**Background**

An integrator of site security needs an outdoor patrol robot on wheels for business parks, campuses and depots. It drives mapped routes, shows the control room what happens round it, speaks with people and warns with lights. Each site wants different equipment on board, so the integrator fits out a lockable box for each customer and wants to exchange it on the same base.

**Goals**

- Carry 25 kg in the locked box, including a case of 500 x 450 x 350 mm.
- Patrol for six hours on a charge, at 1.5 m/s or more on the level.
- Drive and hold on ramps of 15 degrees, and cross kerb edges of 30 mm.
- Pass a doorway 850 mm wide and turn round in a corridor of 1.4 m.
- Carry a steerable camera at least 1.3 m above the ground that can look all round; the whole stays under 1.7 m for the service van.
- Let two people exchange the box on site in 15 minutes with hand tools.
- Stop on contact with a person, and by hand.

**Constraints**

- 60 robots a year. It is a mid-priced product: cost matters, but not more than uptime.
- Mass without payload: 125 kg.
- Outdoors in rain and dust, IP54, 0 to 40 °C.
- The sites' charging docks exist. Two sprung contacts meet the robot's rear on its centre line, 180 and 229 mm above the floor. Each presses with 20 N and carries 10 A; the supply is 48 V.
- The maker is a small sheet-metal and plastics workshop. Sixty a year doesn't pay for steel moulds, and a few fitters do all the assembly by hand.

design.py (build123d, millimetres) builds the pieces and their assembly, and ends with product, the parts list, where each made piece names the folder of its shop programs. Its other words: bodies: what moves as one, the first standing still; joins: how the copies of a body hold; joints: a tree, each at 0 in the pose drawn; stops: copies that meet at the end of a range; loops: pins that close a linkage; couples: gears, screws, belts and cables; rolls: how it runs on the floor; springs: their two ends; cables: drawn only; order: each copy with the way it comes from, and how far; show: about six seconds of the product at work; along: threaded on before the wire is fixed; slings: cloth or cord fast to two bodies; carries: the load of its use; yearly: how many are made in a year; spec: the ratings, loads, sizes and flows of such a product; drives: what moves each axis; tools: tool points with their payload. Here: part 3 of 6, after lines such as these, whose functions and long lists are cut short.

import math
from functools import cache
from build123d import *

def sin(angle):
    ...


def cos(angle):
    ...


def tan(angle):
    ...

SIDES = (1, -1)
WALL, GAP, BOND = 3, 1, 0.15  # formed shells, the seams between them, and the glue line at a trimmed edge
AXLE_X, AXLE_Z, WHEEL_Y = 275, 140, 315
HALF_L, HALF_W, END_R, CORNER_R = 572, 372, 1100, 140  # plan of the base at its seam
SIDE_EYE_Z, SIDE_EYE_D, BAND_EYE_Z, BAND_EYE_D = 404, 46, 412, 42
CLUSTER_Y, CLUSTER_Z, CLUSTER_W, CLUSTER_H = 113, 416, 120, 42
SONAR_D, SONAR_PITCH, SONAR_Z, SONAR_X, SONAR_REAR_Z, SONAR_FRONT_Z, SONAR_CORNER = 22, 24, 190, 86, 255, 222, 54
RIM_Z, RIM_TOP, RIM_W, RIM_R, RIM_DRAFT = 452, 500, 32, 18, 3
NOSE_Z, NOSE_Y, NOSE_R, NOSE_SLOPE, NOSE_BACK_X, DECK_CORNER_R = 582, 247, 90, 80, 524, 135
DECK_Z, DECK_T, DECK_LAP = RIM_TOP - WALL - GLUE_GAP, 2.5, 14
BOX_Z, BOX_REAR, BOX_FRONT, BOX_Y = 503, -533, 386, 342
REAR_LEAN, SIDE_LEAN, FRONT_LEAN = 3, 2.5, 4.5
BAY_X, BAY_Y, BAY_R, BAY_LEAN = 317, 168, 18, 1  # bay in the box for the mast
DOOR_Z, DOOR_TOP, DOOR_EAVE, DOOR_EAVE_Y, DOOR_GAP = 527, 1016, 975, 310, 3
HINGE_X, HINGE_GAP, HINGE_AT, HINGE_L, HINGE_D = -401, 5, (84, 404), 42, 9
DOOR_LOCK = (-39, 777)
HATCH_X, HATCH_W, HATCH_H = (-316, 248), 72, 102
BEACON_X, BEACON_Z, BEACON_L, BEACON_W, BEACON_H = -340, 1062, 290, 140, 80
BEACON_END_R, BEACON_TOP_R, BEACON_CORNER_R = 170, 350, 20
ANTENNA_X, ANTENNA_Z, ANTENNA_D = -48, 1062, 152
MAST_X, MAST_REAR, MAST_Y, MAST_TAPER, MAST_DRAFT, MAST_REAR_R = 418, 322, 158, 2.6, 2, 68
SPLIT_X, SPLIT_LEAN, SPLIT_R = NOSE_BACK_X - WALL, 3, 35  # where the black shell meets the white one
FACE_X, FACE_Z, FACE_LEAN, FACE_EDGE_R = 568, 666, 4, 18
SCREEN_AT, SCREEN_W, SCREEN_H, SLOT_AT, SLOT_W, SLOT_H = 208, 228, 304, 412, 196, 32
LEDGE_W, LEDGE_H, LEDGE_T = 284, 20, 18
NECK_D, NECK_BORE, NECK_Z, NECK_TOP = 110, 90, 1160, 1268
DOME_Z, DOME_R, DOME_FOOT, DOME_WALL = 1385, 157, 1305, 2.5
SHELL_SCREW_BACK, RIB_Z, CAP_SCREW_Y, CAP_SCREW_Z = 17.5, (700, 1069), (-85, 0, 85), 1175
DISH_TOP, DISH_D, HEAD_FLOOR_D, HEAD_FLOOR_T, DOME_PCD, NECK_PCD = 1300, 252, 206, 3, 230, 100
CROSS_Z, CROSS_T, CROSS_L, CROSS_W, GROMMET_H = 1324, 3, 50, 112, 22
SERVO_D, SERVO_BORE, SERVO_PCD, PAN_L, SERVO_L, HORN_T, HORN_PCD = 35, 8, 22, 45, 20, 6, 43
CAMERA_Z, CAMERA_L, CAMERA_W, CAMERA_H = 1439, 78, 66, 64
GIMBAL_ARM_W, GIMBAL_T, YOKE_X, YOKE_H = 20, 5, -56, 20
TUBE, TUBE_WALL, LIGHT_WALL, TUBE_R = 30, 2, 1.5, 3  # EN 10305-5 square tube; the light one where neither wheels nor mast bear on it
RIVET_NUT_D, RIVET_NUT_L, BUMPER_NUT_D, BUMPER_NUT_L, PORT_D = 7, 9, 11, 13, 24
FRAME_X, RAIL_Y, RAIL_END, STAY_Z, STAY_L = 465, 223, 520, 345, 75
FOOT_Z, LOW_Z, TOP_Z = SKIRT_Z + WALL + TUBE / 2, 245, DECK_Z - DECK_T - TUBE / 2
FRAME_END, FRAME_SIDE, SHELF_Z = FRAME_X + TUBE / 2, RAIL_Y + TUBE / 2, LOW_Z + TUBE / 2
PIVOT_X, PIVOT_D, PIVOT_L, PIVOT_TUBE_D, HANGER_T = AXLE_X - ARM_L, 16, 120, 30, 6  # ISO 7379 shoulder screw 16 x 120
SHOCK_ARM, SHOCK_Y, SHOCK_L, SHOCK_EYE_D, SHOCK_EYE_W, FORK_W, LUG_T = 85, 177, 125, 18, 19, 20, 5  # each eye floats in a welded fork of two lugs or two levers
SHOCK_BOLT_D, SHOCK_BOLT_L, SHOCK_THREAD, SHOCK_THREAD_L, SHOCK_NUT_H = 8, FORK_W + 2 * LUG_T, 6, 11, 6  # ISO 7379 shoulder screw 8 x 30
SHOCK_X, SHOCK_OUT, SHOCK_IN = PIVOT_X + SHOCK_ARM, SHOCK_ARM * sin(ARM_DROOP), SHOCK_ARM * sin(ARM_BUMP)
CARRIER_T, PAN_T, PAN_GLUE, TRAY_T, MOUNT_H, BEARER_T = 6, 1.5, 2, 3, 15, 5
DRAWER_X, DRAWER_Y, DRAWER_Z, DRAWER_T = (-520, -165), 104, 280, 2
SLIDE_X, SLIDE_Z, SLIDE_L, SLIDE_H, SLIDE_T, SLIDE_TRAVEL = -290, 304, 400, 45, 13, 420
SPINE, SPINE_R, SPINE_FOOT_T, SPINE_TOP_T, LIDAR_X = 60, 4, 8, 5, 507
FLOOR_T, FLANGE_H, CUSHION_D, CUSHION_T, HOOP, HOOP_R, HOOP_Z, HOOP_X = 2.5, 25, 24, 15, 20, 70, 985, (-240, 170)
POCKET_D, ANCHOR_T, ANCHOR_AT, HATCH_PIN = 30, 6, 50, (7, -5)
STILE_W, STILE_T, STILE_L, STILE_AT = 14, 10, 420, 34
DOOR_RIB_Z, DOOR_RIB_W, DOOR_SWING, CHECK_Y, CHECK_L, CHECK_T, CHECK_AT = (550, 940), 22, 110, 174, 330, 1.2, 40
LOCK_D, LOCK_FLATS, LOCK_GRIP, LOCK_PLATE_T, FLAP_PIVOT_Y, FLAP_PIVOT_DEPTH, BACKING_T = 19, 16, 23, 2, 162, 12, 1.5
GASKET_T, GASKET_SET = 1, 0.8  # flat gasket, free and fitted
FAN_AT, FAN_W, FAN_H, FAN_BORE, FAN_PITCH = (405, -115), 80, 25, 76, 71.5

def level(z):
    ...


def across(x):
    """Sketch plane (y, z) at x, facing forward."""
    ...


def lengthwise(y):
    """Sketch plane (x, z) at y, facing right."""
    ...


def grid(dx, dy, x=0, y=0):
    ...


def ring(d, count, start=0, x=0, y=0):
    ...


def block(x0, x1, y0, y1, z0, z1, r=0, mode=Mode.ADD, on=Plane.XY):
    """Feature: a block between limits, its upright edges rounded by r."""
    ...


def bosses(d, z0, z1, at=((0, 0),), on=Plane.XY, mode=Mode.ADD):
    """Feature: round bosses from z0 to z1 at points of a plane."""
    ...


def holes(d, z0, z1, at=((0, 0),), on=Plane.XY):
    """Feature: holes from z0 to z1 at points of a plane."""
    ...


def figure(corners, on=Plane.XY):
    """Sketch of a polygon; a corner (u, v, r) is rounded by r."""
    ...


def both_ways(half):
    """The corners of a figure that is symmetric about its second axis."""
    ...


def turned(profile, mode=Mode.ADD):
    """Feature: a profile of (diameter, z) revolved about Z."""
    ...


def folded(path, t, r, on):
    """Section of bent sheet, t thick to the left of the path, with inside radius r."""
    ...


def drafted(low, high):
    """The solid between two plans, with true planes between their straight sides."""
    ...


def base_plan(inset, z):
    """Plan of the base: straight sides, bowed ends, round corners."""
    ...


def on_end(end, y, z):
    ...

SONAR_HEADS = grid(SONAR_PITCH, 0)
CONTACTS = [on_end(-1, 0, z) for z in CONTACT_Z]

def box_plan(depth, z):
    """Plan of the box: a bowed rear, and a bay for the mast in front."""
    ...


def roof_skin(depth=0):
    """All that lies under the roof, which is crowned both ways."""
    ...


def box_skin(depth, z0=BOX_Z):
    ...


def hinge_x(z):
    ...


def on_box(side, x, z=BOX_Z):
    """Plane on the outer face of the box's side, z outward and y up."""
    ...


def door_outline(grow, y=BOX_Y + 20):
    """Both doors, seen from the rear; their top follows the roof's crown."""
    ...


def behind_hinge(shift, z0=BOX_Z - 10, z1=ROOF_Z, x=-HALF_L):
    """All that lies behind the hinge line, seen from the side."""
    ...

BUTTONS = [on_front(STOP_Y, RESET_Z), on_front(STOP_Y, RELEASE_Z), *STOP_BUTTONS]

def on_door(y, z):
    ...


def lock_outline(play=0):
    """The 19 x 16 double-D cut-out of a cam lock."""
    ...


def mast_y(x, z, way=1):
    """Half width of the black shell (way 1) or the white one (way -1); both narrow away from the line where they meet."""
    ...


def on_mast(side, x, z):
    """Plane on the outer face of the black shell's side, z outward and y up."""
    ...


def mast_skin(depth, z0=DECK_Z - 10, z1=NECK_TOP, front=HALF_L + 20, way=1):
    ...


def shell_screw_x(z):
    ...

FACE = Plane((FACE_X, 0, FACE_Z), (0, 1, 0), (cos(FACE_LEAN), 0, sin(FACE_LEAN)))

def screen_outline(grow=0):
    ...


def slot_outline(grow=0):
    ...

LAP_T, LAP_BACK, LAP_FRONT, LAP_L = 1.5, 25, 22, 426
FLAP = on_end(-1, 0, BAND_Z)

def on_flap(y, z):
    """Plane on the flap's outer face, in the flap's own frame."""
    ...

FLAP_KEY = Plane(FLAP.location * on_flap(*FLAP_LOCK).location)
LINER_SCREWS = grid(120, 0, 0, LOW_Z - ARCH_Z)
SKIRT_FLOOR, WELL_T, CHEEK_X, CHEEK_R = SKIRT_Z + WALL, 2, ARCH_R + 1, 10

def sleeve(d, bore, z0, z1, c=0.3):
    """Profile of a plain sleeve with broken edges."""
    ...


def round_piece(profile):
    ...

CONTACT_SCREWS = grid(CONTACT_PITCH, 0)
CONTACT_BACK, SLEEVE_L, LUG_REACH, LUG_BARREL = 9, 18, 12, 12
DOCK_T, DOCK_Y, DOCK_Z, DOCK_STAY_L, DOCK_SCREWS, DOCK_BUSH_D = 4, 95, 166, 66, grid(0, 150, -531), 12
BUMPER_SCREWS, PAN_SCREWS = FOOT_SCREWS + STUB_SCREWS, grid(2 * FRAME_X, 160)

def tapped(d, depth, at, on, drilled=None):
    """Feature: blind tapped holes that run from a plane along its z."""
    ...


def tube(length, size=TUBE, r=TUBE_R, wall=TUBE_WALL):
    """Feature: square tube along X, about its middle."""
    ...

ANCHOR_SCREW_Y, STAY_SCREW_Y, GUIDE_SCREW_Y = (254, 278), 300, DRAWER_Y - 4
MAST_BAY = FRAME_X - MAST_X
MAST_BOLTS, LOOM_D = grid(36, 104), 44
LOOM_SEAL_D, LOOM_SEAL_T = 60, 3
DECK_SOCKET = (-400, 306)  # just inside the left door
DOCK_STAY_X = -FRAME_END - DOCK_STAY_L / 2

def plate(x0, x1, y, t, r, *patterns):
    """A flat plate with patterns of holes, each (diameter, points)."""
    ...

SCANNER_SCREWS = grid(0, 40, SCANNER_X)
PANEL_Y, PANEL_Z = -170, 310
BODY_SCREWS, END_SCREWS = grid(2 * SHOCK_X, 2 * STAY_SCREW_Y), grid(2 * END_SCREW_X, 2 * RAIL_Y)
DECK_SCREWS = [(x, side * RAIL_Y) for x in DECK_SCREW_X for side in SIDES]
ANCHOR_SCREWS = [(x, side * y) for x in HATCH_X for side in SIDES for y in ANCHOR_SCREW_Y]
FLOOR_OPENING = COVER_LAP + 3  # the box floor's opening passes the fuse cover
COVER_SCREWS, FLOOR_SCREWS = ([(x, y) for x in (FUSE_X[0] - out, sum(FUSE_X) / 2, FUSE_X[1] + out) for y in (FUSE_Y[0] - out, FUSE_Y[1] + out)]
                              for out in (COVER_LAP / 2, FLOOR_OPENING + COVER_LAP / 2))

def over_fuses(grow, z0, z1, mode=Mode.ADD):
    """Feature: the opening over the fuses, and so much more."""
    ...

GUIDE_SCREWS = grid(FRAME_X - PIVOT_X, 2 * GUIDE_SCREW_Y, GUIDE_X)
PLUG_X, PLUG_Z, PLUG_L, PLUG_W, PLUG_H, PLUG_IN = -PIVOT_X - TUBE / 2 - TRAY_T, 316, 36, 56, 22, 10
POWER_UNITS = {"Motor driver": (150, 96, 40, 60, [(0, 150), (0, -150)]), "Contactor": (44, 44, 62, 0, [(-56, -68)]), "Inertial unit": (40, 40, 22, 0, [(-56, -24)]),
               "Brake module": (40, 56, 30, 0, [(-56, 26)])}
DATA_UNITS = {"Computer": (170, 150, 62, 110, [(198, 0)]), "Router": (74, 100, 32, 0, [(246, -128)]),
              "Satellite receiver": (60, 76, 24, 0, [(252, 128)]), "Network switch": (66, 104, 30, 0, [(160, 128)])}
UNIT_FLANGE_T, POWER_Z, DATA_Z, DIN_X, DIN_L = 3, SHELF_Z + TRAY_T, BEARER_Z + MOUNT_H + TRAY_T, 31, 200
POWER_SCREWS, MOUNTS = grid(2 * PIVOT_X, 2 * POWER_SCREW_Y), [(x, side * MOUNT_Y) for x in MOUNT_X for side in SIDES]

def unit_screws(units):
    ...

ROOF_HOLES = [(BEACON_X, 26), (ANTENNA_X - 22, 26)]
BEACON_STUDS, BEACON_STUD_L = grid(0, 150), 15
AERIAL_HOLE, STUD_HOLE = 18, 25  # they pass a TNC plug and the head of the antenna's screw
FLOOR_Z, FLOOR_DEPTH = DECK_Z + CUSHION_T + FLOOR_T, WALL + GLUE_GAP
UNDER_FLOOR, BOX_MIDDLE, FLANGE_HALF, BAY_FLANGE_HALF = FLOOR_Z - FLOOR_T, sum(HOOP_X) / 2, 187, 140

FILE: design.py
POCKETS = [on_box(side, x) for x in HATCH_X for side in SIDES]


def anchor_notches(z0, z1):
    for x in HATCH_X:
        for side in SIDES:
            block(x - 20, x + 20, side * (ANCHOR_SCREW_Y[0] - 14), side * HALF_W, z0, z1, 4, Mode.SUBTRACT)
            block(x - 48, x + 48, side * (BOX_Y - POCKET_D - 2), side * HALF_W, z0, z1, 4, Mode.SUBTRACT)


def floor_flange(section, wall, lean, half):
    """Feature: a flange between two reliefs, bent up along a wall of the hood; the section plane's x runs outward."""
    edge = [(wall - FLOOR_DEPTH - (z - BOX_Z) * tan(lean), z) for z in (UNDER_FLOOR, UNDER_FLOOR + FLANGE_H)]
    root = edge[0][0] - 10
    block(root, wall, BOX_Z, FLOOR_Z, -half - WALL, half + WALL, mode=Mode.SUBTRACT, on=section)
    extrude(folded([(root, UNDER_FLOOR), *edge], FLOOR_T, 3, section), amount=half, both=True)


def make_box_floor():
    with BuildPart() as part:
        extrude(box_plan(FLOOR_DEPTH, FLOOR_Z), amount=FLOOR_T, dir=(0, 0, -1))
        for side in SIDES:
            floor_flange(Plane((BOX_MIDDLE, 0, 0), (0, side, 0), (side, 0, 0)), BOX_Y, SIDE_LEAN, FLANGE_HALF)
        floor_flange(Plane.XZ, BAY_X, BAY_LEAN + 1, BAY_FLANGE_HALF)
        anchor_notches(BOX_Z, FLOOR_Z)
        over_fuses(FLOOR_OPENING, BOX_Z, FLOOR_Z, Mode.SUBTRACT)
        holes(5.4, BOX_Z, FLOOR_Z, FLOOR_SCREWS)
        holes(36, BOX_Z, FLOOR_Z, [DECK_SOCKET])
        holes(4.5, BOX_Z, FLOOR_Z, eyelets(*CHECK_FEET))
    return part.part


BEAD_TOP, POCKET_HALF = FLOOR_Z + 2, 50


def box_bead(*stretches):
    """Polyurethane between the hood and the box's frame; each stretch is (x0, x1, y0, y1, top)"""
    with BuildPart() as room:
        for *limits, top in stretches:
            block(*limits, UNDER_FLOOR, top)
    with BuildPart() as part:
        for depth, mode in ((WALL, Mode.ADD), (FLOOR_DEPTH, Mode.SUBTRACT)):
            add(drafted(box_plan(depth, BOX_Z), box_plan(depth, HOOP_Z)), mode=mode)
        add(room.part, mode=Mode.INTERSECT)
    return part.part


def make_side_bead():  # along a flange and up both hoops
    reach = HATCH_X[1] - POCKET_HALF - GAP - BOX_MIDDLE
    spans = [(BOX_MIDDLE, reach, BEAD_TOP), (BOX_MIDDLE, FLANGE_HALF, UNDER_FLOOR + FLANGE_H), *[(x, HOOP / 2 - 3, HOOP_Z - HOOP_R) for x in HOOP_X]]
    return box_bead(*[(x - half, x + half, 0, HALF_W, top) for x, half, top in spans])

def make_front_bead():
    x = HATCH_X[1] + POCKET_HALF
    return box_bead((x, HALF_L, -HALF_W, HALF_W, BEAD_TOP), (x, HALF_L, -BAY_FLANGE_HALF, BAY_FLANGE_HALF, UNDER_FLOOR + FLANGE_H))


def make_rear_bead():
    return box_bead((-HALF_L, HATCH_X[0] - POCKET_HALF, -HALF_W, HALF_W, BEAD_TOP))


def make_box_cushion():
    return round_piece([(0, -CUSHION_T), (0.84 * CUSHION_D, -CUSHION_T), (CUSHION_D, 0), (0, 0)])


def hoop_path():
    """Corners of a hoop's centre line, from foot to foot."""
    foot = FLOOR_Z + HOOP / 2 * sin(SIDE_LEAN)
    return both_ways([(BOX_Y - FLOOR_DEPTH - HOOP / 2 / cos(SIDE_LEAN) - (z - BOX_Z) * tan(SIDE_LEAN), z) for z in (foot, HOOP_Z)])


def make_box_hoop():
    with BuildPart() as part:
        with BuildLine(Plane.YZ) as path:
            FilletPolyline(*hoop_path(), radius=HOOP_R)
        with BuildSketch(Plane((0, *hoop_path()[0]), (1, 0, 0), (0, -sin(SIDE_LEAN), cos(SIDE_LEAN)))):
            Rectangle(HOOP, HOOP)
            Rectangle(HOOP - 2 * TUBE_WALL, HOOP - 2 * TUBE_WALL, mode=Mode.SUBTRACT)
        sweep(path=path.wire())
    return part.part


def make_box_anchor():
    wall = on_box(1, 0).offset(-POCKET_D)
    top = wall.from_local_coords((0, ANCHOR_AT + 12))
    with BuildPart() as part:
        path = [(ANCHOR_SCREW_Y[0] - 10, DECK_Z), (top.Y + (top.Z - DECK_Z) * tan(SIDE_LEAN), DECK_Z), (top.Y, top.Z)]
        extrude(folded(path, ANCHOR_T, ANCHOR_T, across(-15)), amount=30)
        holes(5.5, DECK_Z, DECK_Z + ANCHOR_T, [(0, y) for y in ANCHOR_SCREW_Y])
        holes(6, -ANCHOR_T, 0, [(0, ANCHOR_AT)], wall)
    return part.part


HATCH_HALF, TONGUE_HALF = HATCH_W / 2 - GAP, HATCH_W / 2 - 8
MAGNET_D, MAGNET_T, MAGNET_AT = 6, 2, (20, HATCH_H - 8)


def hatch_facet():
    """Feature: the bevel that runs across hatch and cheeks above the hinge."""
    extrude(figure([(24, 0), (14, -1.2), (12.8, 0)], Plane.YZ), amount=HATCH_HALF, both=True, mode=Mode.SUBTRACT)


def make_hatch_pocket():
    with BuildPart() as part:
        block(-HATCH_W / 2 - 10, HATCH_W / 2 + 10, 0, HATCH_H + 10, -2 * WALL, -WALL)
        add(drafted(*[figure(both_ways([(w, 0), (w, h)]), level(z)) for w, h, z in ((HATCH_HALF, HATCH_H, -19), (HATCH_W / 2 + 10, HATCH_H + 10, -2 * WALL))]))
        block(-HATCH_HALF, HATCH_HALF, 0, HATCH_H, -POCKET_D, -WALL)
        block(-HATCH_HALF, HATCH_HALF, 0, 24, -WALL, 0)
        block(-TONGUE_HALF - GAP, TONGUE_HALF + GAP, 4, HATCH_H - 15, 6 - POCKET_D, 0, mode=Mode.SUBTRACT)
        block(-10, 10, HATCH_H - 15, HATCH_H - GAP, -WALL - 6, 0, mode=Mode.SUBTRACT)  # room for a nail behind the hatch
        holes(MAGNET_D + 0.2, -WALL - MAGNET_T, 0, [MAGNET_AT])
        hatch_facet()
        block(-TONGUE_HALF - GAP, TONGUE_HALF + GAP, 0, 4, -13, 0, mode=Mode.SUBTRACT)
        holes(6.6, -POCKET_D, 0, [(0, ANCHOR_AT)])
        holes(3.1, -HATCH_W, HATCH_W, [HATCH_PIN], Plane.YZ)
    return part.part


def make_hatch():
    with BuildPart() as part:
        block(-HATCH_HALF, HATCH_HALF, 25, HATCH_H - GAP, -WALL, 0)
        fillet(part.edges().filter_by(Axis.Z).group_by(Axis.Y)[-1], 7)
        block(-TONGUE_HALF, TONGUE_HALF, HATCH_PIN[0], 25, HATCH_PIN[1], 0)
        bosses(9.6, -TONGUE_HALF - 0.8, TONGUE_HALF - 0.4, [HATCH_PIN], Plane.YZ)
        block(-10, 10, HATCH_H - 6, HATCH_H + 6, -WALL, 0, 4, Mode.SUBTRACT)
        hatch_facet()
        holes(MAGNET_D + 0.2, -WALL, MAGNET_T - WALL, [MAGNET_AT])
        holes(3.3, -HATCH_W, HATCH_W, [HATCH_PIN], Plane.YZ)
        holes(11, TONGUE_HALF - 0.4, HATCH_W, [HATCH_PIN], Plane.YZ)  # squeezes the friction washer that keeps it where it is put
    return part.part


def on_hinge(side, at=0):
    """Frame on a door's hinge line: z up the line on the left and down it on the right, x forward, y outward."""
    wall = on_box(side, HINGE_X)
    up = Vector(tan(REAR_LEAN), -side * tan(SIDE_LEAN), 1).normalized()
    return Plane(wall.origin + up * at, wall.z_dir.cross(up * side), up * side)


HINGE_OUT, LEAF_T = 1.5, 1.5
STILE_X, LEAF_Y = HINGE_GAP + STILE_W / 2, -WALL - STILE_T
LEAF_SCREWS = (-13, 13)


def make_stile():  # bonded strip that takes the hinge screws
    middle = STILE_AT + STILE_L / 2
    return plate(-STILE_W / 2, STILE_W / 2, STILE_L / 2, STILE_T, 0, (2.3, [(0, at + z - middle) for at in HINGE_AT for z in LEAF_SCREWS]))


def hinge_leaf(way, knuckles):
    """Feature: a cranked leaf toward +x or -x."""
    block(way * 1.5, way * (HINGE_GAP + STILE_W), LEAF_Y - LEAF_T, LEAF_Y, -HINGE_L / 2, HINGE_L / 2)
    for z0, z1 in knuckles:
        block(way * 1.5, way * 3, LEAF_Y, HINGE_OUT, z0, z1)
        bosses(HINGE_D, z0, z1, [(0, HINGE_OUT)])
    holes(3.2, 0, 20, [(way * STILE_X, z) for z in LEAF_SCREWS], Plane.XZ)


def make_hinge_fixed():
    with BuildPart() as part:
        hinge_leaf(1, [(-HINGE_L / 2, -10), (10, HINGE_L / 2)])
        bosses(4, -10, 10, [(0, HINGE_OUT)])
    return part.part


def make_hinge_moving():
    with BuildPart() as part:
        hinge_leaf(-1, [(-9.9, 9.9)])
        holes(4.1, -10, 10, [(0, HINGE_OUT)])
    return part.part


DOOR_KEY, DOOR_MIDDLE = on_door(*DOOR_LOCK), on_door(0, (DOOR_Z + DOOR_TOP) / 2)
POST_W, POST_HALF, POST_FACE = 15, 232, 2 * WALL + 0.4
POST_BACK = POST_FACE + POST_W
BOLT_D, BOLT_THROW, BOLT_TIP, BOLT_KNOB, BOLT_H = 8, 24, 256, 208, 12  # lengths from the doors' middle
BOLT_DEPTH, BOLT_SCREWS = POST_BACK + BOLT_H / 2, [(0, 138), (0, 162)]
KEEPER_Z, KEEPER_DEPTH, SENSOR_Y = (DOOR_Z - DOOR_GAP, DOOR_TOP + DOOR_GAP), (12, 50), -45


def make_door_post():  # on the left door, so that the opening is clear; the lock's cam turns behind it
    with BuildPart() as part:
        block(-POST_W / 2, POST_W / 2, -POST_HALF, POST_HALF, -POST_BACK, -POST_FACE)
        tapped(4, 9, [(x, s * y) for x, y in BOLT_SCREWS for s in SIDES], level(-POST_BACK))
    return part.part


def make_door_lip():  # between left door and post; the right door shuts on it
    with BuildPart() as part:
        block(-16, 24, -POST_HALF, POST_HALF, -POST_FACE, WALL - POST_FACE, 3)
    return part.part


BOLT_AXIS = Plane((0, 0, -BOLT_DEPTH), (1, 0, 0), (0, 1, 0))


def make_bolt_case():
    half, tail, back = POST_W / 2, BOLT_KNOB - BOLT_THROW - 12, -POST_BACK - BOLT_H
    with BuildPart() as part:
        block(-half, half, BOLT_SCREWS[0][1] - 8, tail, -POST_BACK - 3, -POST_BACK)
        block(-half, half, tail, POST_HALF, back, -POST_BACK)
        holes(BOLT_D + 0.2, tail, POST_HALF, on=BOLT_AXIS)
        block(-2.6, 2.6, BOLT_KNOB - BOLT_THROW - 2.5, BOLT_KNOB + 2.5, back, -BOLT_DEPTH, mode=Mode.SUBTRACT)
        holes(4.5, back, -POST_BACK, BOLT_SCREWS)
    return part.part


def make_shoot_bolt():
    knob = -POST_BACK - BOLT_H - GAP
    with BuildPart() as part:
        bosses(BOLT_D, BOLT_KNOB - 10, BOLT_TIP, on=BOLT_AXIS)
        chamfer(part.edges().group_by(Axis.Y)[-1], 2)
        block(-2.5, 2.5, BOLT_KNOB - 2.5, BOLT_KNOB + 2.5, knob, -BOLT_DEPTH)
        bosses(12, knob - 8, knob, [(0, BOLT_KNOB)])
    return part.part


def behind_doors(z, depth):
    """x of a place that lies so deep behind the doors' middle seam."""
    return DOOR_MIDDLE.origin.X + (z - DOOR_MIDDLE.origin.Z) * tan(REAR_LEAN) + depth


def keeper(way, z, y):
    """Socket of a shoot bolt, bonded to the floor (way -1) or the roof (1); it reaches to y on the right."""
    with BuildPart() as part:
        block(*[behind_doors(z, depth) for depth in KEEPER_DEPTH], y, 25, z, z + way * 30, 3)
        add(box_skin(WALL, FLOOR_Z), mode=Mode.INTERSECT)
        holes(BOLT_D + 0.6, 0, -way * (BOLT_TIP + 4 - 2 * way), on=Plane(DOOR_MIDDLE.location * BOLT_AXIS.location))
    return part.part


def make_sill_keeper():
    return keeper(-1, KEEPER_Z[0], -25)


def make_head_keeper():  # it also carries the door sensor
    return keeper(1, KEEPER_Z[1], SENSOR_Y - 25)


CHECK_X = on_door(CHECK_Y, DOOR_RIB_Z[0]).origin.X + WALL + DOOR_RIB_W / 2
CHECK_HEADS, CHECK_FEET = (grid(0, 2 * CHECK_Y, CHECK_X + x) for x in (0, CHECK_AT))


def eyelets(*ends):
    """Two screws at each end of a strap, so that it cannot turn on them."""
    return [at for end in ends for at in grid(0, 12, *end)]


def door_rib(z):
    """Feature: a stiffener that follows the left door at z; turned over, it fits the right one."""
    for shift, mode in ((0, Mode.ADD), (DOOR_RIB_W, Mode.SUBTRACT)):
        extrude(Pos(shift, -shift / 2, -z) * box_plan(WALL, z), amount=STILE_T / 2, both=True, mode=mode)
    block(-HALF_L, hinge_x(z) - HINGE_GAP - STILE_W - 2, 28, HALF_W, -STILE_T, STILE_T, mode=Mode.INTERSECT)


def make_lower_door_rib():
    with BuildPart() as part:
        door_rib(DOOR_RIB_Z[0])
        holes(3.4, -STILE_T, STILE_T, eyelets(CHECK_HEADS[0]))
    return part.part


def make_upper_door_rib():
    with BuildPart() as part:
        door_rib(DOOR_RIB_Z[1])
    return part.part


def make_strap_anchor():  # clamps the strap on the box floor
    return plate(-12, 12, 15, STILE_T, 4, (3.4, eyelets((0, 0))))


def make_check_strap():  # CHECK_L from eye to eye; it lies folded while the door is shut
    low = FLOOR_Z + CHECK_T - DOOR_RIB_Z[0]
    fold = (CHECK_L + CHECK_AT + low * math.pi / 2 - low) / 2
    with BuildPart() as part:
        extrude(folded([(-8, 0), (fold, 0), (fold, low), (CHECK_AT - 12, low)], CHECK_T, -low / 2 - GAP, Plane.XZ), amount=12.5, both=True)
        holes(4.5, 0, CHECK_T, eyelets((0, 0)))
        holes(4.5, low - CHECK_T, low, eyelets((CHECK_AT, 0)))
    return part.part


def door_seal(z0, z1):
    """A rubber lip behind the edge of the door opening; its bead is drawn 1 mm into the doors."""
    with BuildPart() as part:
        for depth, grow, shift in ((WALL, DOOR_GAP + 10, HINGE_GAP + 10), (WALL - 1, -1, -HINGE_GAP - 10)):
            with BuildPart():
                add(box_skin(depth))
                add(box_skin(WALL + 2, BOX_Z - 10), mode=Mode.SUBTRACT)
                extrude(Plane.XZ * behind_hinge(shift, z0, z1), amount=HALF_W, both=True, mode=Mode.INTERSECT)
                for outline, mode in ((door_outline(grow), Mode.INTERSECT), (door_outline(-7), Mode.SUBTRACT)):
                    extrude(across(-HALF_L) * outline, amount=250, dir=(1, 0, 0), mode=mode)
    return part.part


HINGE_SEAL_L, HINGE_SEAL_END = HINGE_AT[1] - HINGE_AT[0] - HINGE_L - GAP, HINGE_AT[0] - STILE_AT - HINGE_L / 2 - GAP


def hinge_seal(length):  # 14 mm foam in the 10 mm between the stiles
    with BuildPart() as part:
        block(-HINGE_GAP - 2, HINGE_GAP + 2, LEAF_Y, -WALL, -length / 2, length / 2)
    return part.part


def make_lock_body():
    with BuildPart() as part:
        turned([(0, 2), (26, 2), (30, 0), (0, 0)])
        extrude(lock_outline(0.2), amount=LOCK_GRIP - 0.1, dir=(0, 0, -1))
        holes(12.1, -LOCK_GRIP, 2)
    return part.part


def make_lock_plate():  # bonded behind the panel, it holds the barrel's flats in steel
    with BuildPart() as part:
        block(-14, 14, -30, 30, -LOCK_PLATE_T, 0, 4)
        extrude(lock_outline(), amount=LOCK_PLATE_T, both=True, mode=Mode.SUBTRACT)
    return part.part


CAM_BACK = -LOCK_GRIP - 2.5


def make_lock_plug():
    with BuildPart() as part:
        bosses(12, -LOCK_GRIP, 2.1)
        bosses(16, 2.1, 3)
        block(-3.5, 3.5, -3.5, 3.5, CAM_BACK + 0.2, -LOCK_GRIP)
        block(-1, 1, -4.5, 4.5, -6, 3, mode=Mode.SUBTRACT)
        holes(5, CAM_BACK, CAM_BACK + 10)
    return part.part


def make_lock_cam():
    with BuildPart() as part:
        block(-10, 54, -9, 9, CAM_BACK, -LOCK_GRIP, 6)
        block(-3.5, 3.5, -3.5, 3.5, CAM_BACK, -LOCK_GRIP, mode=Mode.SUBTRACT)
        for side in SIDES:  # ramps that draw the door onto its seals
            extrude(figure([(side * 3, -LOCK_GRIP), (side * 9, -LOCK_GRIP), (side * 9, -LOCK_GRIP - 1.8)], across(20)), amount=40, mode=Mode.SUBTRACT)
    return part.part


def make_beacon_foot():
    with BuildPart() as part:
        block(BEACON_X - 40, BEACON_X + 40, -100, 100, BEACON_Z - 40, BEACON_Z - GASKET_SET, 4)
        block(BEACON_X - 50, BEACON_X + 50, -112, 112, BEACON_Z - 40, BEACON_Z - 12, 4)
        block(BEACON_X - 25, BEACON_X + 25, -86, 86, BEACON_Z - 40, BEACON_Z - 6, 6, Mode.SUBTRACT)
        holes(14, BEACON_Z - 6, BEACON_Z, ROOF_HOLES[:1])
        holes(6.6, BEACON_Z - 6, BEACON_Z, [(BEACON_X, y) for _, y in BEACON_STUDS])
        add(roof_skin(), mode=Mode.SUBTRACT)
    return part.part


def make_beacon_gasket():
    return plate(-20, 20, 90, GASKET_T, 4, (6.6, BEACON_STUDS), (14, [(0, ROOF_HOLES[0][1])]))


STRAP_W, CORE_X, CORE_Y, LAMP_HEAD_Z = 26, 54, (18, 120), 44
LAMP_HEADS = [*[Plane((side * CORE_X, sum(CORE_Y) / 2, LAMP_HEAD_Z), (0, 1, 0), (side, 0, 0)) for side in SIDES], Plane((0, CORE_Y[1], LAMP_HEAD_Z), (1, 0, 0), (0, 1, 0))]


def beacon_plan(depth):
    """Plan of the light bar: straight sides and bowed ends."""
    with BuildSketch() as plan:
        Rectangle(BEACON_W - 2 * depth, 2 * BEACON_L)
        for side in SIDES:
            with Locations((0, side * (BEACON_L / 2 - BEACON_END_R))):
                Circle(BEACON_END_R - depth, mode=Mode.INTERSECT)
        fillet(plan.vertices(), BEACON_CORNER_R - depth)
    return plan.sketch


def beacon_skin(depth, z0):
    """The light bar with its crowned top."""
    with BuildPart() as skin:
        extrude(level(z0) * beacon_plan(depth), amount=BEACON_H + 5, dir=(0, 0, 1))
        bosses(2 * (BEACON_TOP_R - depth), -BEACON_L, BEACON_L, [(0, BEACON_H - BEACON_TOP_R)], Plane.XZ, Mode.INTERSECT)
        fillet(skin.faces().sort_by(Axis.Z)[-1].edges(), 10 - depth)
    return skin.part


def make_beacon_base():
    with BuildPart() as part:
        add(beacon_skin(-2, 0))
        block(-BEACON_W, BEACON_W, -STRAP_W / 2, STRAP_W / 2, 0, 2 * BEACON_H, mode=Mode.INTERSECT)
        extrude(beacon_plan(2), amount=12, dir=(0, 0, 1))
        for side in SIDES:  # heat sinks of the lamp heads
            block(-CORE_X, CORE_X, *[side * y for y in CORE_Y], 12, BEACON_H - 18, 10)
        bosses(6, 0, -BEACON_STUD_L, BEACON_STUDS)  # M6 studs
    return part.part


def make_beacon_lens():
    with BuildPart() as part:
        add(beacon_skin(0, 6))
        add(beacon_skin(2, 0), mode=Mode.SUBTRACT)
        split(bisect_by=lengthwise(STRAP_W / 2), keep=Keep.BOTTOM)
    return part.part


STUD_D, STUD_PITCH = 15.875, 25.4 / 11  # 5/8-11 UNC
TNC_D, TNC_PITCH, TNC_Z, TNC_END = 11.1, 25.4 / 28, (3, 10), -16  # 7/16-28 UNEF
TNC_AT = (ROOF_HOLES[1][0] - ANTENNA_X, ROOF_HOLES[1][1])


def make_antenna_pad():
    with BuildPart() as part:
        bosses(ANTENNA_D - 10, ANTENNA_Z - 20, ANTENNA_Z, [(ANTENNA_X, 0)])
        fillet(part.edges().group_by(Axis.Z)[-1], 5)
        add(roof_skin(), mode=Mode.SUBTRACT)
        holes(AERIAL_HOLE, ANTENNA_Z - 20, ANTENNA_Z, ROOF_HOLES[1:])
        holes(16.5, ANTENNA_Z - 20, ANTENNA_Z, [(ANTENNA_X, 0)])
        holes(STUD_HOLE, ANTENNA_Z - 20, ANTENNA_Z - 3, [(ANTENNA_X, 0)])
    return part.part


def make_antenna_screw():  # from inside the box, so that the plugged antenna need not turn
    with BuildPart() as part:
        turned([*shank(STUD_D, STUD_D), (1.5 * STUD_D, 0), (1.5 * STUD_D, STUD_D, 1.5), (0, STUD_D)])
        hexagon(12.7, STUD_D / 2, STUD_D, Mode.SUBTRACT)
    return part.part


def make_antenna_plug():
    low, high = TNC_Z
    return round_piece([(0, TNC_END), (10, TNC_END), (10, GAP), (15, GAP), (15, high), (TNC_D, high), (TNC_D, low), (0, low)])


def make_antenna_base():
    with BuildPart() as part:
        turned([(STUD_D, 0), (32, 0), (32, 4), (50, 5), (72, 14), (ANTENNA_D - 10, 14), (ANTENNA_D - 8, 17), (STUD_D, 17)])
        holes(17, 0, 14, [TNC_AT])
        bosses(TNC_D, TNC_Z[0], 17, [TNC_AT])  # TNC socket
    return part.part


def make_antenna_dome():
    r = ANTENNA_D / 2
    with BuildPart() as part:
        with BuildSketch(Plane.XZ):
            with BuildLine():
                Polyline((0, 48), (0, 17), (r - 4, 17), (r, 20), (r - 8, 31))
                TangentArc((0, 48), (r - 8, 31), tangent=(1, 0))
            make_face()
        revolve(axis=Axis.Z)
    return part.part


# ---------------------------------------------------------------- inside the mast
SPINE_Z = (DECK_Z + SPINE_FOOT_T, NECK_Z - SPINE_TOP_T)
SPINE_FRONT, SPINE_BACK = MAST_X + SPINE / 2, MAST_X - SPINE / 2
NECK_SCREWS, RIB_T, RIB_SCREW_Y = ring(NECK_PCD, 4), 12, (-16, 16)
SCREEN_DEPTH, SCREEN_SCREWS = 34, grid(100, 100, 0, SCREEN_AT)  # VESA MIS-D 100
BRACKET_DEPTH = 126
BRACKET_HOLES = grid(60, 0, 0, -BRACKET_DEPTH)
BRACKET_SCREWS = [tuple(FACE.from_local_coords((0, SCREEN_AT + up, depth)))[::2] for up, depth in BRACKET_HOLES]
LIDAR_SCREWS, SHELF_T = grid(0, 60, LIDAR_X), 2
SPINE_PORTS, LIDAR_LEAD = (760, 985), (65, NOSE_Z + 26)  # cables leave the spine here


def make_spine():
    middle = sum(SPINE_Z) / 2
    with BuildPart() as part:  # its x is up, its z to the rear
        tube(SPINE_Z[1] - SPINE_Z[0], SPINE, SPINE_R)
        holes(RIVET_NUT_D, 0, SPINE / 2, [(z - middle, y) for z in RIB_Z for y in RIB_SCREW_Y])
        holes(RIVET_NUT_D, -SPINE / 2, SPINE / 2, [(z - middle, MAST_X - x) for x, z in BRACKET_SCREWS], Plane.XZ)
        holes(PORT_D, -SPINE / 2, 0, [(z - middle, 0) for z in SPINE_PORTS])
        holes(PORT_D, -SPINE / 2, 0, [(LIDAR_LEAD[1] - middle, 0)], Plane.XZ)
    return part.part


def make_grommet():
    lip = PORT_D + 3
    return round_piece([(18, 2), (lip, 2), (lip, 0), (PORT_D, 0), (PORT_D, -TUBE_WALL), (lip, -TUBE_WALL), (PORT_D, -TUBE_WALL - 2), (18, -TUBE_WALL - 2)])


LOOM = {"video": (6, 13, 4), "left radio": (5, 5, 12), "left speaker": (3, 2, 6), "lidar": (5, -4, 14), "lidar supply": (4, -4, 8), "gimbal": (2.5, -8, 3), "camera": (2.5, -8, -3),
        "depth camera": (4, 2, 0), "right speaker": (3, 2, -6), "right radio": (5, 5, -12), "screen": (4, 13, -4)}  # each lead's diameter, and its x and y from the spine's axis
LOOM_PCD, LOOM_START, SLIT_W = 30, 20, 0.3
LOOM_HOLES = dict(zip(LOOM, ring(LOOM_PCD, len(LOOM), LOOM_START)))


def make_loom_seal():
    """Shuts the mast off from the base. Each lead is laid in through a slit; squeezed between mast seat and spine foot, the rubber closes on them."""
    with BuildPart() as part:
        add(disc(LOOM_SEAL_D, LOOM_SEAL_T, *[(LOOM[name][0], [at]) for name, at in LOOM_HOLES.items()]))
        with PolarLocations(LOOM_PCD / 2, len(LOOM), LOOM_START):
            Box(LOOM_SEAL_D, SLIT_W, LOOM_SEAL_T, align=(Align.MIN, Align.CENTER, Align.MIN), mode=Mode.SUBTRACT)
    return part.part


def make_spine_foot():
    return plate(-40, 40, 66, SPINE_FOOT_T, 6, (9, MAST_BOLTS), (LOOM_D, [(0, 0)]))


def disc(d, t, *patterns):
    """A round plate with patterns of holes, each (diameter, points)."""
    with BuildPart() as part:
        bosses(d, 0, t)
        for hole, at in patterns:
            holes(hole, 0, t, at)
    return part.part


def make_spine_top():
    return disc(NECK_D + 8, SPINE_TOP_T, (5.5, NECK_SCREWS), (LOOM_D, [(0, 0)]))


def make_lidar_shelf():
    y = MAST_Y - 12
    with BuildPart() as part:
        extrude(folded([(SPINE_FRONT, FACE_Z - GAP), (SPINE_FRONT, NOSE_Z), (HALF_L, NOSE_Z)], SHELF_T, 2, lengthwise(y)), amount=2 * y)
        extrude(base_plan((NOSE_Z - RIM_Z) * tan(RIM_DRAFT), 0), amount=FACE_Z, mode=Mode.INTERSECT)
        holes(4.5, NOSE_Z, NOSE_Z + SHELF_T, LIDAR_SCREWS)
        holes(PORT_D, 0, SHELF_T, [LIDAR_LEAD], across(SPINE_FRONT))
    return part.part


def make_waist_ceiling():
    with BuildPart() as part:
        x, z = SPLIT_X - 6, FACE_Z + WALL
        front = FACE_X - WALL / cos(FACE_LEAN) - WALL * tan(FACE_LEAN)
        half = [(SPINE_FRONT + GAP, MAST_Y - 12), (x - 4, MAST_Y - 12), (x, mast_y(x, z, -1) - WALL), (front, mast_y(front, z, -1) - WALL, FACE_EDGE_R - WALL + 0.5)]
        extrude(figure([*half, *[(c[0], -c[1], *c[2:]) for c in reversed(half)]], level(FACE_Z)), amount=WALL)
    return part.part


def rib(z):
    x = shell_screw_x(z)
    with BuildPart() as part:
        half = [(SPINE_BACK - RIB_T, SPINE / 2 + 14, 8), (x - 12, MAST_Y - 50, 8), (x - 12, MAST_Y), (x + 10, MAST_Y),
                (x + 10, MAST_Y - 64, 8), (SPINE_FRONT - 10, SPINE / 2 + 0.3), (SPINE_BACK, SPINE / 2 + 0.3)]
        extrude(figure([*half, *[(c[0], -c[1], *c[2:]) for c in reversed(half)]], level(z - 8)), amount=16)
        add(mast_skin(WALL + LAP_T), mode=Mode.INTERSECT)
        holes(5.5, -RIB_T, 0, [(y, z) for y in RIB_SCREW_Y], across(SPINE_BACK))
        for side in SIDES:
            holes(2.8, -WALL - 13, 0, on=on_mast(side, x, z))
    return part.part


def make_lower_rib():
    return rib(RIB_Z[0])


def make_upper_rib():
    return rib(RIB_Z[1])


def make_screen_bracket():
    """An angle in the frame of the screen's middle."""
    y, back = SPINE / 2, -SCREEN_DEPTH - 2
    with BuildPart() as part:
        extrude(folded([(60, -SCREEN_DEPTH), (y, -SCREEN_DEPTH), (y, -BRACKET_DEPTH - 14)], 2, 2, lengthwise(60)), amount=120)
        holes(4.5, back, -SCREEN_DEPTH, [(x, z - SCREEN_AT) for x, z in SCREEN_SCREWS[:2]])
        holes(5.5, y, y + 2, BRACKET_HOLES, Plane.YZ)
    return part.part


def make_screen():
    with BuildPart() as part:
        extrude(screen_outline(-0.5), amount=-WALL)
        extrude(level(-WALL) * screen_outline(4), amount=WALL - SCREEN_DEPTH)
        holes(4, -SCREEN_DEPTH, 8 - SCREEN_DEPTH, SCREEN_SCREWS)
    return part.part


def make_depth_camera():
    with BuildPart() as part:
        extrude(slot_outline(-0.5), amount=-WALL)
        extrude(level(-WALL) * slot_outline(4), amount=-28)
    return part.part


def make_ledge():
    with BuildPart() as part:
        extrude(figure(both_ways([(LEDGE_W / 2, 0), (LEDGE_W / 2, LEDGE_T, 14)])), amount=LEDGE_H)
    return part.part


def make_lidar():
    with BuildPart() as part:
        turned([(0, 0), (103, 0), (103, 20), (100, 20), (100, 58), (103, 58), (103, 72, 4), (0, 72)])
        holes(4, 0, 8, [(0, y) for _, y in LIDAR_SCREWS])
    return part.part


RADIO_Y, RADIO_Z, RADIO_L, RADIO_W, RADIO_T = 50, 1100, 100, 24, 6  # inside the black shell, higher than the roof


def make_radio_antenna():
    return plate(-RADIO_L / 2, RADIO_L / 2, RADIO_W / 2, RADIO_T, 4)


def make_speaker():
    return round_piece([(76, 0), (82, 0), (82, -4), (50, -20), (50, -32), (0, -32), (0, -14), (30, -14)])


# ---------------------------------------------------------------- head, about the mast's axis
DOME_SCREWS, GROMMETS = ring(DOME_PCD, 6), grid(CROSS_L, CROSS_W)
SERVO_SCREWS, HORN_SCREWS = grid(SERVO_PCD, 0), grid(0, HORN_PCD)
HEAD_FLOOR_Z = DISH_TOP + HEAD_FLOOR_T
PAN_Z = CROSS_Z + CROSS_T + PAN_L + HORN_T
ROLL_X, TILT_Y = YOKE_X - GIMBAL_T, CAMERA_W / 2
ROLL_BACK, TILT_BACK = ROLL_X - HORN_T - SERVO_L, TILT_Y + HORN_T + SERVO_L
POST_H = 18


def make_neck():
    with BuildPart() as part:
        turned(sleeve(NECK_D, NECK_BORE, NECK_Z, NECK_TOP, 0.5))
        tapped(5, 14, NECK_SCREWS, level(NECK_Z))
        tapped(5, 14, NECK_SCREWS, Plane((0, 0, NECK_TOP), (1, 0, 0), (0, 0, -1)))
    return part.part


def dish_skin(depth):
    with BuildPart() as skin:
        with BuildSketch(Plane.XZ):
            with BuildLine():
                bowl = RadiusArc((NECK_D / 2 + 4, NECK_TOP + depth), (DISH_D / 2 - 1.5 * depth, DISH_TOP), -110)
                Polyline(bowl @ 1, (0, DISH_TOP), (0, NECK_TOP + depth), bowl @ 0)
            make_face()
        revolve(axis=Axis.Z)
    return skin.part


def make_dish():
    with BuildPart() as room:
        add(dish_skin(WALL))
        bosses(DISH_D + 2, DISH_TOP - GAP, DISH_TOP)  # the rim lies lower than the screw bosses, by the seal's fitted height
        holes(14, NECK_TOP, DISH_TOP, NECK_SCREWS)
        holes(15, NECK_TOP, DISH_TOP, DOME_SCREWS)
    with BuildPart() as part:
        add(dish_skin(0))
        add(room.part, mode=Mode.SUBTRACT)
        holes(LOOM_D, NECK_TOP, DISH_TOP)
        holes(5.5, NECK_TOP, DISH_TOP, NECK_SCREWS)
        holes(3.4, NECK_TOP, DISH_TOP, DOME_SCREWS)
        holes(7, NECK_TOP, DISH_TOP - 4, DOME_SCREWS)
    return part.part


def make_dome_ring():
    return disc(DISH_D + 7, DOME_FOOT - DISH_TOP, (HEAD_FLOOR_D + 2, [(0, 0)]), (3, DOME_SCREWS))


def make_head_floor():
    return disc(HEAD_FLOOR_D, HEAD_FLOOR_T, (5.5, NECK_SCREWS), (3, GROMMETS), (20, [(0, 0)]))


def make_gimbal_cross():
    with BuildPart() as part:
        with BuildSketch():
            Circle(SERVO_D / 2 + 6)
            for x, y in GROMMETS[:2]:
                SlotCenterPoint((0, 0), (x, y), 10)
            with Locations(*GROMMETS):
                Circle(9)
        extrude(amount=CROSS_T)
        holes(11, 0, CROSS_T, GROMMETS)
        holes(SERVO_BORE + 1, 0, CROSS_T)
        holes(3.4, 0, CROSS_T, SERVO_SCREWS)
    return part.part


def make_gimbal_post():
    with BuildPart() as part:
        with BuildSketch():
            RegularPolygon(3, 6, major_radius=False)
        extrude(amount=POST_H)
        bosses(3, -6, 0)
        holes(3, POST_H - 10, POST_H)
    return part.part


def make_gimbal_damper():
    low = CROSS_Z - HEAD_FLOOR_Z - POST_H
    return round_piece([(3.2, 0), (13, 0), (13, low), (11, low), (11, low + CROSS_T), (17, low + CROSS_T), (17, GROMMET_H, 3), (3.2, GROMMET_H)])


def servo_case(length):
    """Hollow-shaft actuator; the face of its output is z = 0."""
    back = -HORN_T - length
    with BuildPart() as part:
        turned(sleeve(SERVO_D, 12.1, back, -HORN_T, 0.8))
        holes(26, -HORN_T - 9, -HORN_T - 3)
        holes(3, back, back + 7, SERVO_SCREWS)
    return part.part


def servo_output(d, hole, at):
    with BuildPart() as part:
        turned(sleeve(d, SERVO_BORE, 0.2 - HORN_T, 0, 0.5))
        turned([(SERVO_BORE, -1), (12, -1), (12, -HORN_T - 3.1), (25.8, -HORN_T - 3.1), (25.8, -HORN_T - 8.9), (SERVO_BORE, -HORN_T - 8.9)])
        holes(hole, -HORN_T, 0, at)
    return part.part


def make_gimbal_arm():
    back, top = ROLL_BACK - GIMBAL_T, CAMERA_Z + SERVO_D / 2
    with BuildPart() as part:
        side_view = [(SERVO_D / 2, PAN_Z), (SERVO_D / 2, PAN_Z + GIMBAL_T), (-34, PAN_Z + GIMBAL_T, 6), (ROLL_BACK, CAMERA_Z - 21, 6), (ROLL_BACK, top),
                     (back, top), (back, CAMERA_Z - 30, 8), (-44, PAN_Z, 8)]
        extrude(figure(side_view, lengthwise(GIMBAL_ARM_W / 2)), amount=GIMBAL_ARM_W)
        for on in (level(PAN_Z), Plane((back, 0, CAMERA_Z), (0, 0, 1), (1, 0, 0))):
            holes(3.4, 0, GIMBAL_T, SERVO_SCREWS, on)
            holes(SERVO_BORE + 1, 0, GIMBAL_T, on=on)
    return part.part


def make_gimbal_yoke():
    out = TILT_BACK + GIMBAL_T
    with BuildPart() as part:
        plan = [(ROLL_X, -SERVO_D / 2), (YOKE_X, -SERVO_D / 2), (YOKE_X, TILT_BACK, 25), (SERVO_D / 2, TILT_BACK), (SERVO_D / 2, out), (ROLL_X, out, 30)]
        extrude(figure(plan, level(-YOKE_H / 2)), amount=YOKE_H)
        for on in (across(ROLL_X), lengthwise(out)):
            holes(3.4, 0, GIMBAL_T, SERVO_SCREWS, on)
            holes(SERVO_BORE + 1, 0, GIMBAL_T, on=on)
    return part.part


def make_camera():
    with BuildPart() as part:
        block(-CAMERA_L / 2, CAMERA_L / 2, -CAMERA_H / 2, CAMERA_H / 2, -TILT_Y, TILT_Y, 20, on=Plane.XZ)
        fillet(part.edges().filter_by(Axis.Y, reverse=True), 6)
        for d, y in ((32, -11), (18, 18)):  # zoom and wide-angle lenses
            bosses(d, 0, CAMERA_L / 2 + 4, [(y, 0)], Plane.YZ)
            holes(d - 4, CAMERA_L / 2 + 2, CAMERA_L / 2 + 4, [(y, 0)], Plane.YZ)
        holes(3, 0, 7, HORN_SCREWS, lengthwise(TILT_Y))
    return part.part


# ---------------------------------------------------------------- bought fittings: the panel's outer face is z = 0
def make_sonar():
    with BuildPart() as part:
        bosses(SONAR_D + 0.4, -8, 4, SONAR_HEADS)
        fillet(part.edges().group_by(Axis.Z)[-1], 2)
        block(-SONAR_PITCH - 2, SONAR_PITCH + 2, -13, 13, -20, -WALL - 0.8, 4)
    return part.part


def eye(d):
    """Fisheye camera with an M24 barrel."""
    return round_piece([(0, -26), (24, -26), (24, 0), (d, 0), (d - 3, 2), (18, 2), (16, 1), (12, 1), (8, 3), (0, 3.5)])


def panel_nut(d, h=4):
    with BuildPart() as part:
        with BuildSketch():
            RegularPolygon(d / 2 + 2.5, 6, major_radius=False)
            Circle(d / 2, mode=Mode.SUBTRACT)
        extrude(amount=-h)
    return part.part


def make_lamp_cluster():
    w, h = CLUSTER_W / 2, CLUSTER_H / 2
    with BuildPart() as part:
        block(-w, w, -h, h, 0, 2, h - 1)
        block(4.1 - w, w - 4.1, 4.1 - h, h - 4.1, -22, 0, 15.9)
        block(6 - w, w - 6, 6 - h, h - 6, -3, 2, 14, Mode.SUBTRACT)
    return part.part

def make_cluster_leds():
    with BuildPart() as part:
        bosses(23, -3, 3, [(26 * (k - 1.5), 0) for k in range(4)])
        fillet(part.edges().group_by(Axis.Z)[-1], 4)
        block(-40, 40, -3, 3, -3, -2)
    return part.part


def make_scanner():
    with BuildPart() as part:
        block(-25, 25, -25, 25, 0, 36, 4)
        turned([(0, 36), (48, 36), (43, 70, 3), (0, 70)])
        holes(3, 0, 7, [(0, y) for _, y in SCANNER_SCREWS])
    return part.part


def make_stop_button():
    return round_piece([(0, -40), (22, -40), (22, 0), (30, 0), (30, 8), (20, 8), (20, 15), (40, 15), (40, 26, 6), (0, 26)])


def make_reset_button():
    return round_piece([(0, -40), (22, -40), (22, 0), (30, 0), (30, 10, 2), (23, 10), (23, 9), (0, 9)])


def make_release_switch():
    with BuildPart() as part:
        turned([(0, -40), (22, -40), (22, 0), (30, 0), (30, 10, 2), (18, 10), (18, 18, 1), (0, 18)])
        block(-1, 1, -4.5, 4.5, 8, 18, mode=Mode.SUBTRACT)
    return part.part


def make_main_switch():
    with BuildPart() as part:
        turned([(0, -40), (22, -40), (22, 0), (44, 0), (44, 8), (0, 8)])
        block(-20, 20, -5, 5, 8, 24, 3)
    return part.part


def make_deck_socket():
    return round_piece([(0, -22), (20, -22), (20, 0), (28, 0), (28, 3), (24, 3), (24, 34), (14, 44), (0, 44)])


# ---------------------------------------------------------------- screws and nuts
CAP_HEADS = {3: (5.5, 2.5), 4: (7, 3), 5: (8.5, 4), 6: (10, 5), 8: (13, 6)}
BUTTON_HEADS = {3: (5.7, 2), 4: (7.6, 2.5), 5: (9.5, 3), 6: (10.5, 4), 8: (14, 5)}
NUTS = {6: (10, 5.2, 7), 8: (13, 6.8, 9.2), 12: (18, 10.8, 14.4)}


def hexagon(af, z0, z1, mode=Mode.ADD):
    with BuildSketch(level(z0)) as outline:
        RegularPolygon(af / 2, 6, major_radius=False)
    extrude(outline.sketch, amount=z1 - z0, mode=mode)


def shank(d, length):
    tip = min(0.12 * d, 0.6)
    return [(0, -length), (d - 2 * tip, -length), (d, tip - length), (d, 0)]


@cache
def cap_screw(d, length):  # ISO 4762
    head, key = CAP_HEADS[d]
    with BuildPart() as part:
        turned([*shank(d, length), (head, 0), (head, 0.9 * d), (0.9 * head, d), (0, d)])
        hexagon(key, 0.45 * d, d, Mode.SUBTRACT)
    return part.part


@cache
def button_screw(d, length, coded=False):  # ISO 7380, or with a recess that only its own key fits
    head, key = BUTTON_HEADS[d]
    with BuildPart() as part:
        turned([*shank(d, length), (head, 0), (head, 0.08 * d), (0.9 * head, 0.22 * d), (0.46 * head, 0.55 * d), (0, 0.55 * d)])
        if coded:
            holes(0.5 * d, 0.22 * d, d)
            holes(0.2 * d, 0.22 * d, d, [(0.25 * d * cos(angle), 0.25 * d * sin(angle)) for angle in (0, 100, 220)])
        else:
            hexagon(key, 0.22 * d, d, Mode.SUBTRACT)
    return part.part


def tapping_screw(d, length):
    with BuildPart() as part:
        turned([(0, -length), (0.2 * d, -length), (d, 0.8 * d - length), (d, 0), (1.9 * d, 0), (1.9 * d, 0.48 * d), (1.24 * d, 0.83 * d), (0, 0.83 * d)])
        for x, y in ((0.45 * d, 0.1 * d), (0.1 * d, 0.45 * d)):
            block(-x, x, -y, y, 0.38 * d, d, mode=Mode.SUBTRACT)
    return part.part


def hex_nut(d, insert=True):  # ISO 7040, or ISO 4032 set with thread locker
    af, h, top = NUTS[d]
    with BuildPart() as part:
        hexagon(af, 0, h)
        if insert:
            turned([(0, h), (0.94 * af, h), (0.8 * af, top), (0, top)])
        holes(d, 0, top)
    return part.part


def make_pivot_bolt():  # ISO 7379
    with BuildPart() as part:
        turned([*shank(12, PIVOT_L + 18)[:3], (12, -PIVOT_L), (PIVOT_D - 0.02, -PIVOT_L), (PIVOT_D - 0.02, 0), (24, 0), (24, 10), (22, 11), (0, 11)])
        hexagon(8, 5, 11, Mode.SUBTRACT)
    return part.part


def make_shock_bolt():  # ISO 7379; the nut seats on its shoulder and can't draw the fork onto the eye
    d = SHOCK_BOLT_D - 0.02
    with BuildPart() as part:
        turned([*shank(SHOCK_THREAD, SHOCK_BOLT_L + SHOCK_THREAD_L)[:3], (SHOCK_THREAD, -SHOCK_BOLT_L), (d, -SHOCK_BOLT_L), (d, 0), (13, 0), (13, 5), (12, 5.5), (0, 5.5)])
        hexagon(4, 2.2, 5.5, Mode.SUBTRACT)
    return part.part


def make_shock_nut():  # ISO 7043
    with BuildPart() as part:
        turned([(0, 0), (14.2, 0), (14.2, 1.1), (9.4, 2), (9.4, 8.1), (8, 9.1), (0, 9.1)])
        hexagon(10, 0, SHOCK_NUT_H)
        holes(SHOCK_THREAD, 0, 9.1)
    return part.part


# ---------------------------------------------------------------- where each copy stands
def facing(origin, z, x=None):
    return Plane(origin=origin, x_dir=x, z_dir=z).location


def point(frame, x=0, y=0, z=0):
    return [round(v, 3) for v in (frame * Pos(x, y, z)).position]


def from_above(points, z, frame=Location()):
    return [frame * Pos(x, y, z) for x, y in points]


def from_below(points, z, frame=Location()):
    return [frame * Pos(x, y, z) * Rot(180, 0, 0) for x, y in points]


def crosswise(x, z, y=0, side=1):
    return Pos(x, y, z) * Rot(0, 0, 90 * side)


def standing(x, y, z):
    return Pos(x, y, z) * Rot(0, -90, 0)


def each_drive(*places):
    return [drive * place for drive in DRIVES for place in places]


def beside(x, side, y, z, t, end=1):
    """A plate in the lengthwise plane, its x toward the end and its y up, from y to y + t out from the middle."""
    return facing((x, side * (y + t * (side * end > 0)), z), (0, -end, 0), (end, 0, 0))


HERE, BOTH_ENDS = [Location()], [Location(), Rot(0, 0, 180)]
CORNERS = {"front left": (1, 1), "front right": (1, -1), "rear left": (-1, 1), "rear right": (-1, -1)}
QUARTERS = list(CORNERS.values())
DRIVES = [facing((end * AXLE_X, 0, AXLE_Z), (0, side, 0), (end, 0, 0)) for end, side in QUARTERS]
WELLS = [Pos(end * AXLE_X, 0, 0) * turn for end in SIDES for turn in BOTH_ENDS]
HANDS = (0, 3), (1, 2)  # the wells whose corner lies toward their +x, and their mirror images
SHOCKS = [Pos(end * SHOCK_X, side * SHOCK_Y, AXLE_Z) for end, side in QUARTERS]
HINGES = [on_hinge(side, at).location for side in SIDES for at in HINGE_AT]
HEAD, BEACON, ANTENNA = Pos(MAST_X, 0, 0), Pos(BEACON_X, 0, BEACON_Z), Pos(ANTENNA_X, 0, ANTENNA_Z)
PAN = HEAD * Pos(0, 0, PAN_Z)
ROLL = HEAD * facing((ROLL_X, 0, CAMERA_Z), (1, 0, 0), (0, 0, 1))
TILT = HEAD * facing((0, TILT_Y, CAMERA_Z), (0, -1, 0), (1, 0, 0))
BAND_EYES = [on_end(1, 0, BAND_EYE_Z).offset(BOND).location, FLAP.location * on_flap(0, BAND_EYE_Z).location]
CLUSTERS = [FLAP.location * on_flap(side * CLUSTER_Y, CLUSTER_Z).location for side in SIDES]
LOCKS = [DOOR_KEY.location, FLAP_KEY.location]
SWITCHES = [facing((-FRAME_END - TRAY_T, PANEL_Y, PANEL_Z), (-1, 0, 0)), *[plane.location for plane in BUTTONS]]
SLIDES = [facing((SLIDE_X, side * DRAWER_Y, SLIDE_Z), (0, side, 0), (1, 0, 0)) for side in SIDES]
PLUG = facing((PLUG_X, 0, PLUG_Z), (1, 0, 0), (0, 1, 0))
FAN = Pos(*FAN_AT, FOOT_Z + TUBE / 2 + TRAY_T)
TERMINALS = [at for plane in CONTACTS for at in from_below(CONTACT_SCREWS, -SLEEVE_L, plane.location)]
BOLTS = [DOOR_MIDDLE.location * turn for turn in BOTH_ENDS]
BOWED_WALLS = (WALL + 0.1, WALL + BACKING_T + 0.1)  # a nut's corners meet a bowed wall first
UNIT_SCREWS = [(unit_screws(POWER_UNITS), POWER_Z), (unit_screws(DATA_UNITS), DATA_Z)]
LINER_SEATS = [facing((end * AXLE_X + x, side * FRAME_SIDE, LOW_Z), (0, side, 0)) for end, side in QUARTERS for x, _ in LINER_SCREWS]
RIB_SEATS = [facing((SPINE_BACK, y, z), (-1, 0, 0)) for z in RIB_Z for y in RIB_SCREW_Y]
BRACKET_SEATS = [facing((x, side * SPINE / 2, z), (0, side, 0)) for side in SIDES for x, z in BRACKET_SCREWS]
RIVET_NUTS = [  # each with the tube that it is set in
    *[(f"Top rail-{k % 2 + 1}", at) for k, at in enumerate(from_above(DECK_SCREWS, DECK_Z - DECK_T))],
    *[(f"Outrigger-{k // 2 + 5}", at) for k, at in enumerate(from_above(ANCHOR_SCREWS, DECK_Z - DECK_T))],
    *[(f"Outrigger-{k + 1}", at) for k, at in enumerate(from_above(BODY_SCREWS, STAY_Z + TUBE / 2))],
    *zip(2 * ["Plug tube-1"] + 2 * ["Battery tube-1"], from_above(GUIDE_SCREWS, SHELF_Z)),
    *zip(2 * ["Tray tube-1"] + 2 * ["Plug tube-1"], from_above(POWER_SCREWS, SHELF_Z)),
    *zip(["Dock stay-1", "Dock stay-2"], from_above(DOCK_SCREWS, SHELF_Z)),
    *[("Left rail-1" if at.position.Y > 0 else "Right rail-1", at) for at in from_above(END_SCREWS, SHELF_Z) + LINER_SEATS],
    *[(f"Foot tube-{1 + (at.position.X < 0)}", at) for at in from_below(PAN_SCREWS, SKIRT_FLOOR)],
    *[("Spine-1", at) for at in RIB_SEATS + BRACKET_SEATS]]
PORTS = [*[facing((SPINE_FRONT, 0, z), (1, 0, 0)) for z in SPINE_PORTS], facing((MAST_X, SPINE / 2, LIDAR_LEAD[1]), (0, 1, 0)), facing((SPINE_FRONT + SHELF_T, *LIDAR_LEAD), (1, 0, 0))]
DOOR_SENSOR = [facing((behind_doors(KEEPER_Z[1], KEEPER_DEPTH[0] + 10), SENSOR_Y, KEEPER_Z[1]), (0, 0, -1), (0, 1, 0))]

PLACES = {
    "Top rail": [Pos(0, side * RAIL_Y, TOP_Z) for side in SIDES],
    "Left rail": [Pos(0, RAIL_Y, LOW_Z)],
    "Right rail": [Pos(0, -RAIL_Y, LOW_Z)],
    "Cross tube": [crosswise(x, TOP_Z) for x in (MAST_X - MAST_BAY, FRAME_X)],
    "Tie tube": [crosswise(FRAME_X, LOW_Z), crosswise(-FRAME_X, TOP_Z), crosswise(-SHOCK_X, TOP_Z)],
    "Tray tube": [crosswise(PIVOT_X, LOW_Z)],
    "Plug tube": [crosswise(-PIVOT_X, LOW_Z)],
    "Battery tube": [crosswise(-FRAME_X, LOW_Z)],
    "Dock stay": [Pos(DOCK_STAY_X, y, LOW_Z) for _, y in DOCK_SCREWS],
    "Foot tube": [crosswise(end * FRAME_X, FOOT_Z) for end in SIDES],
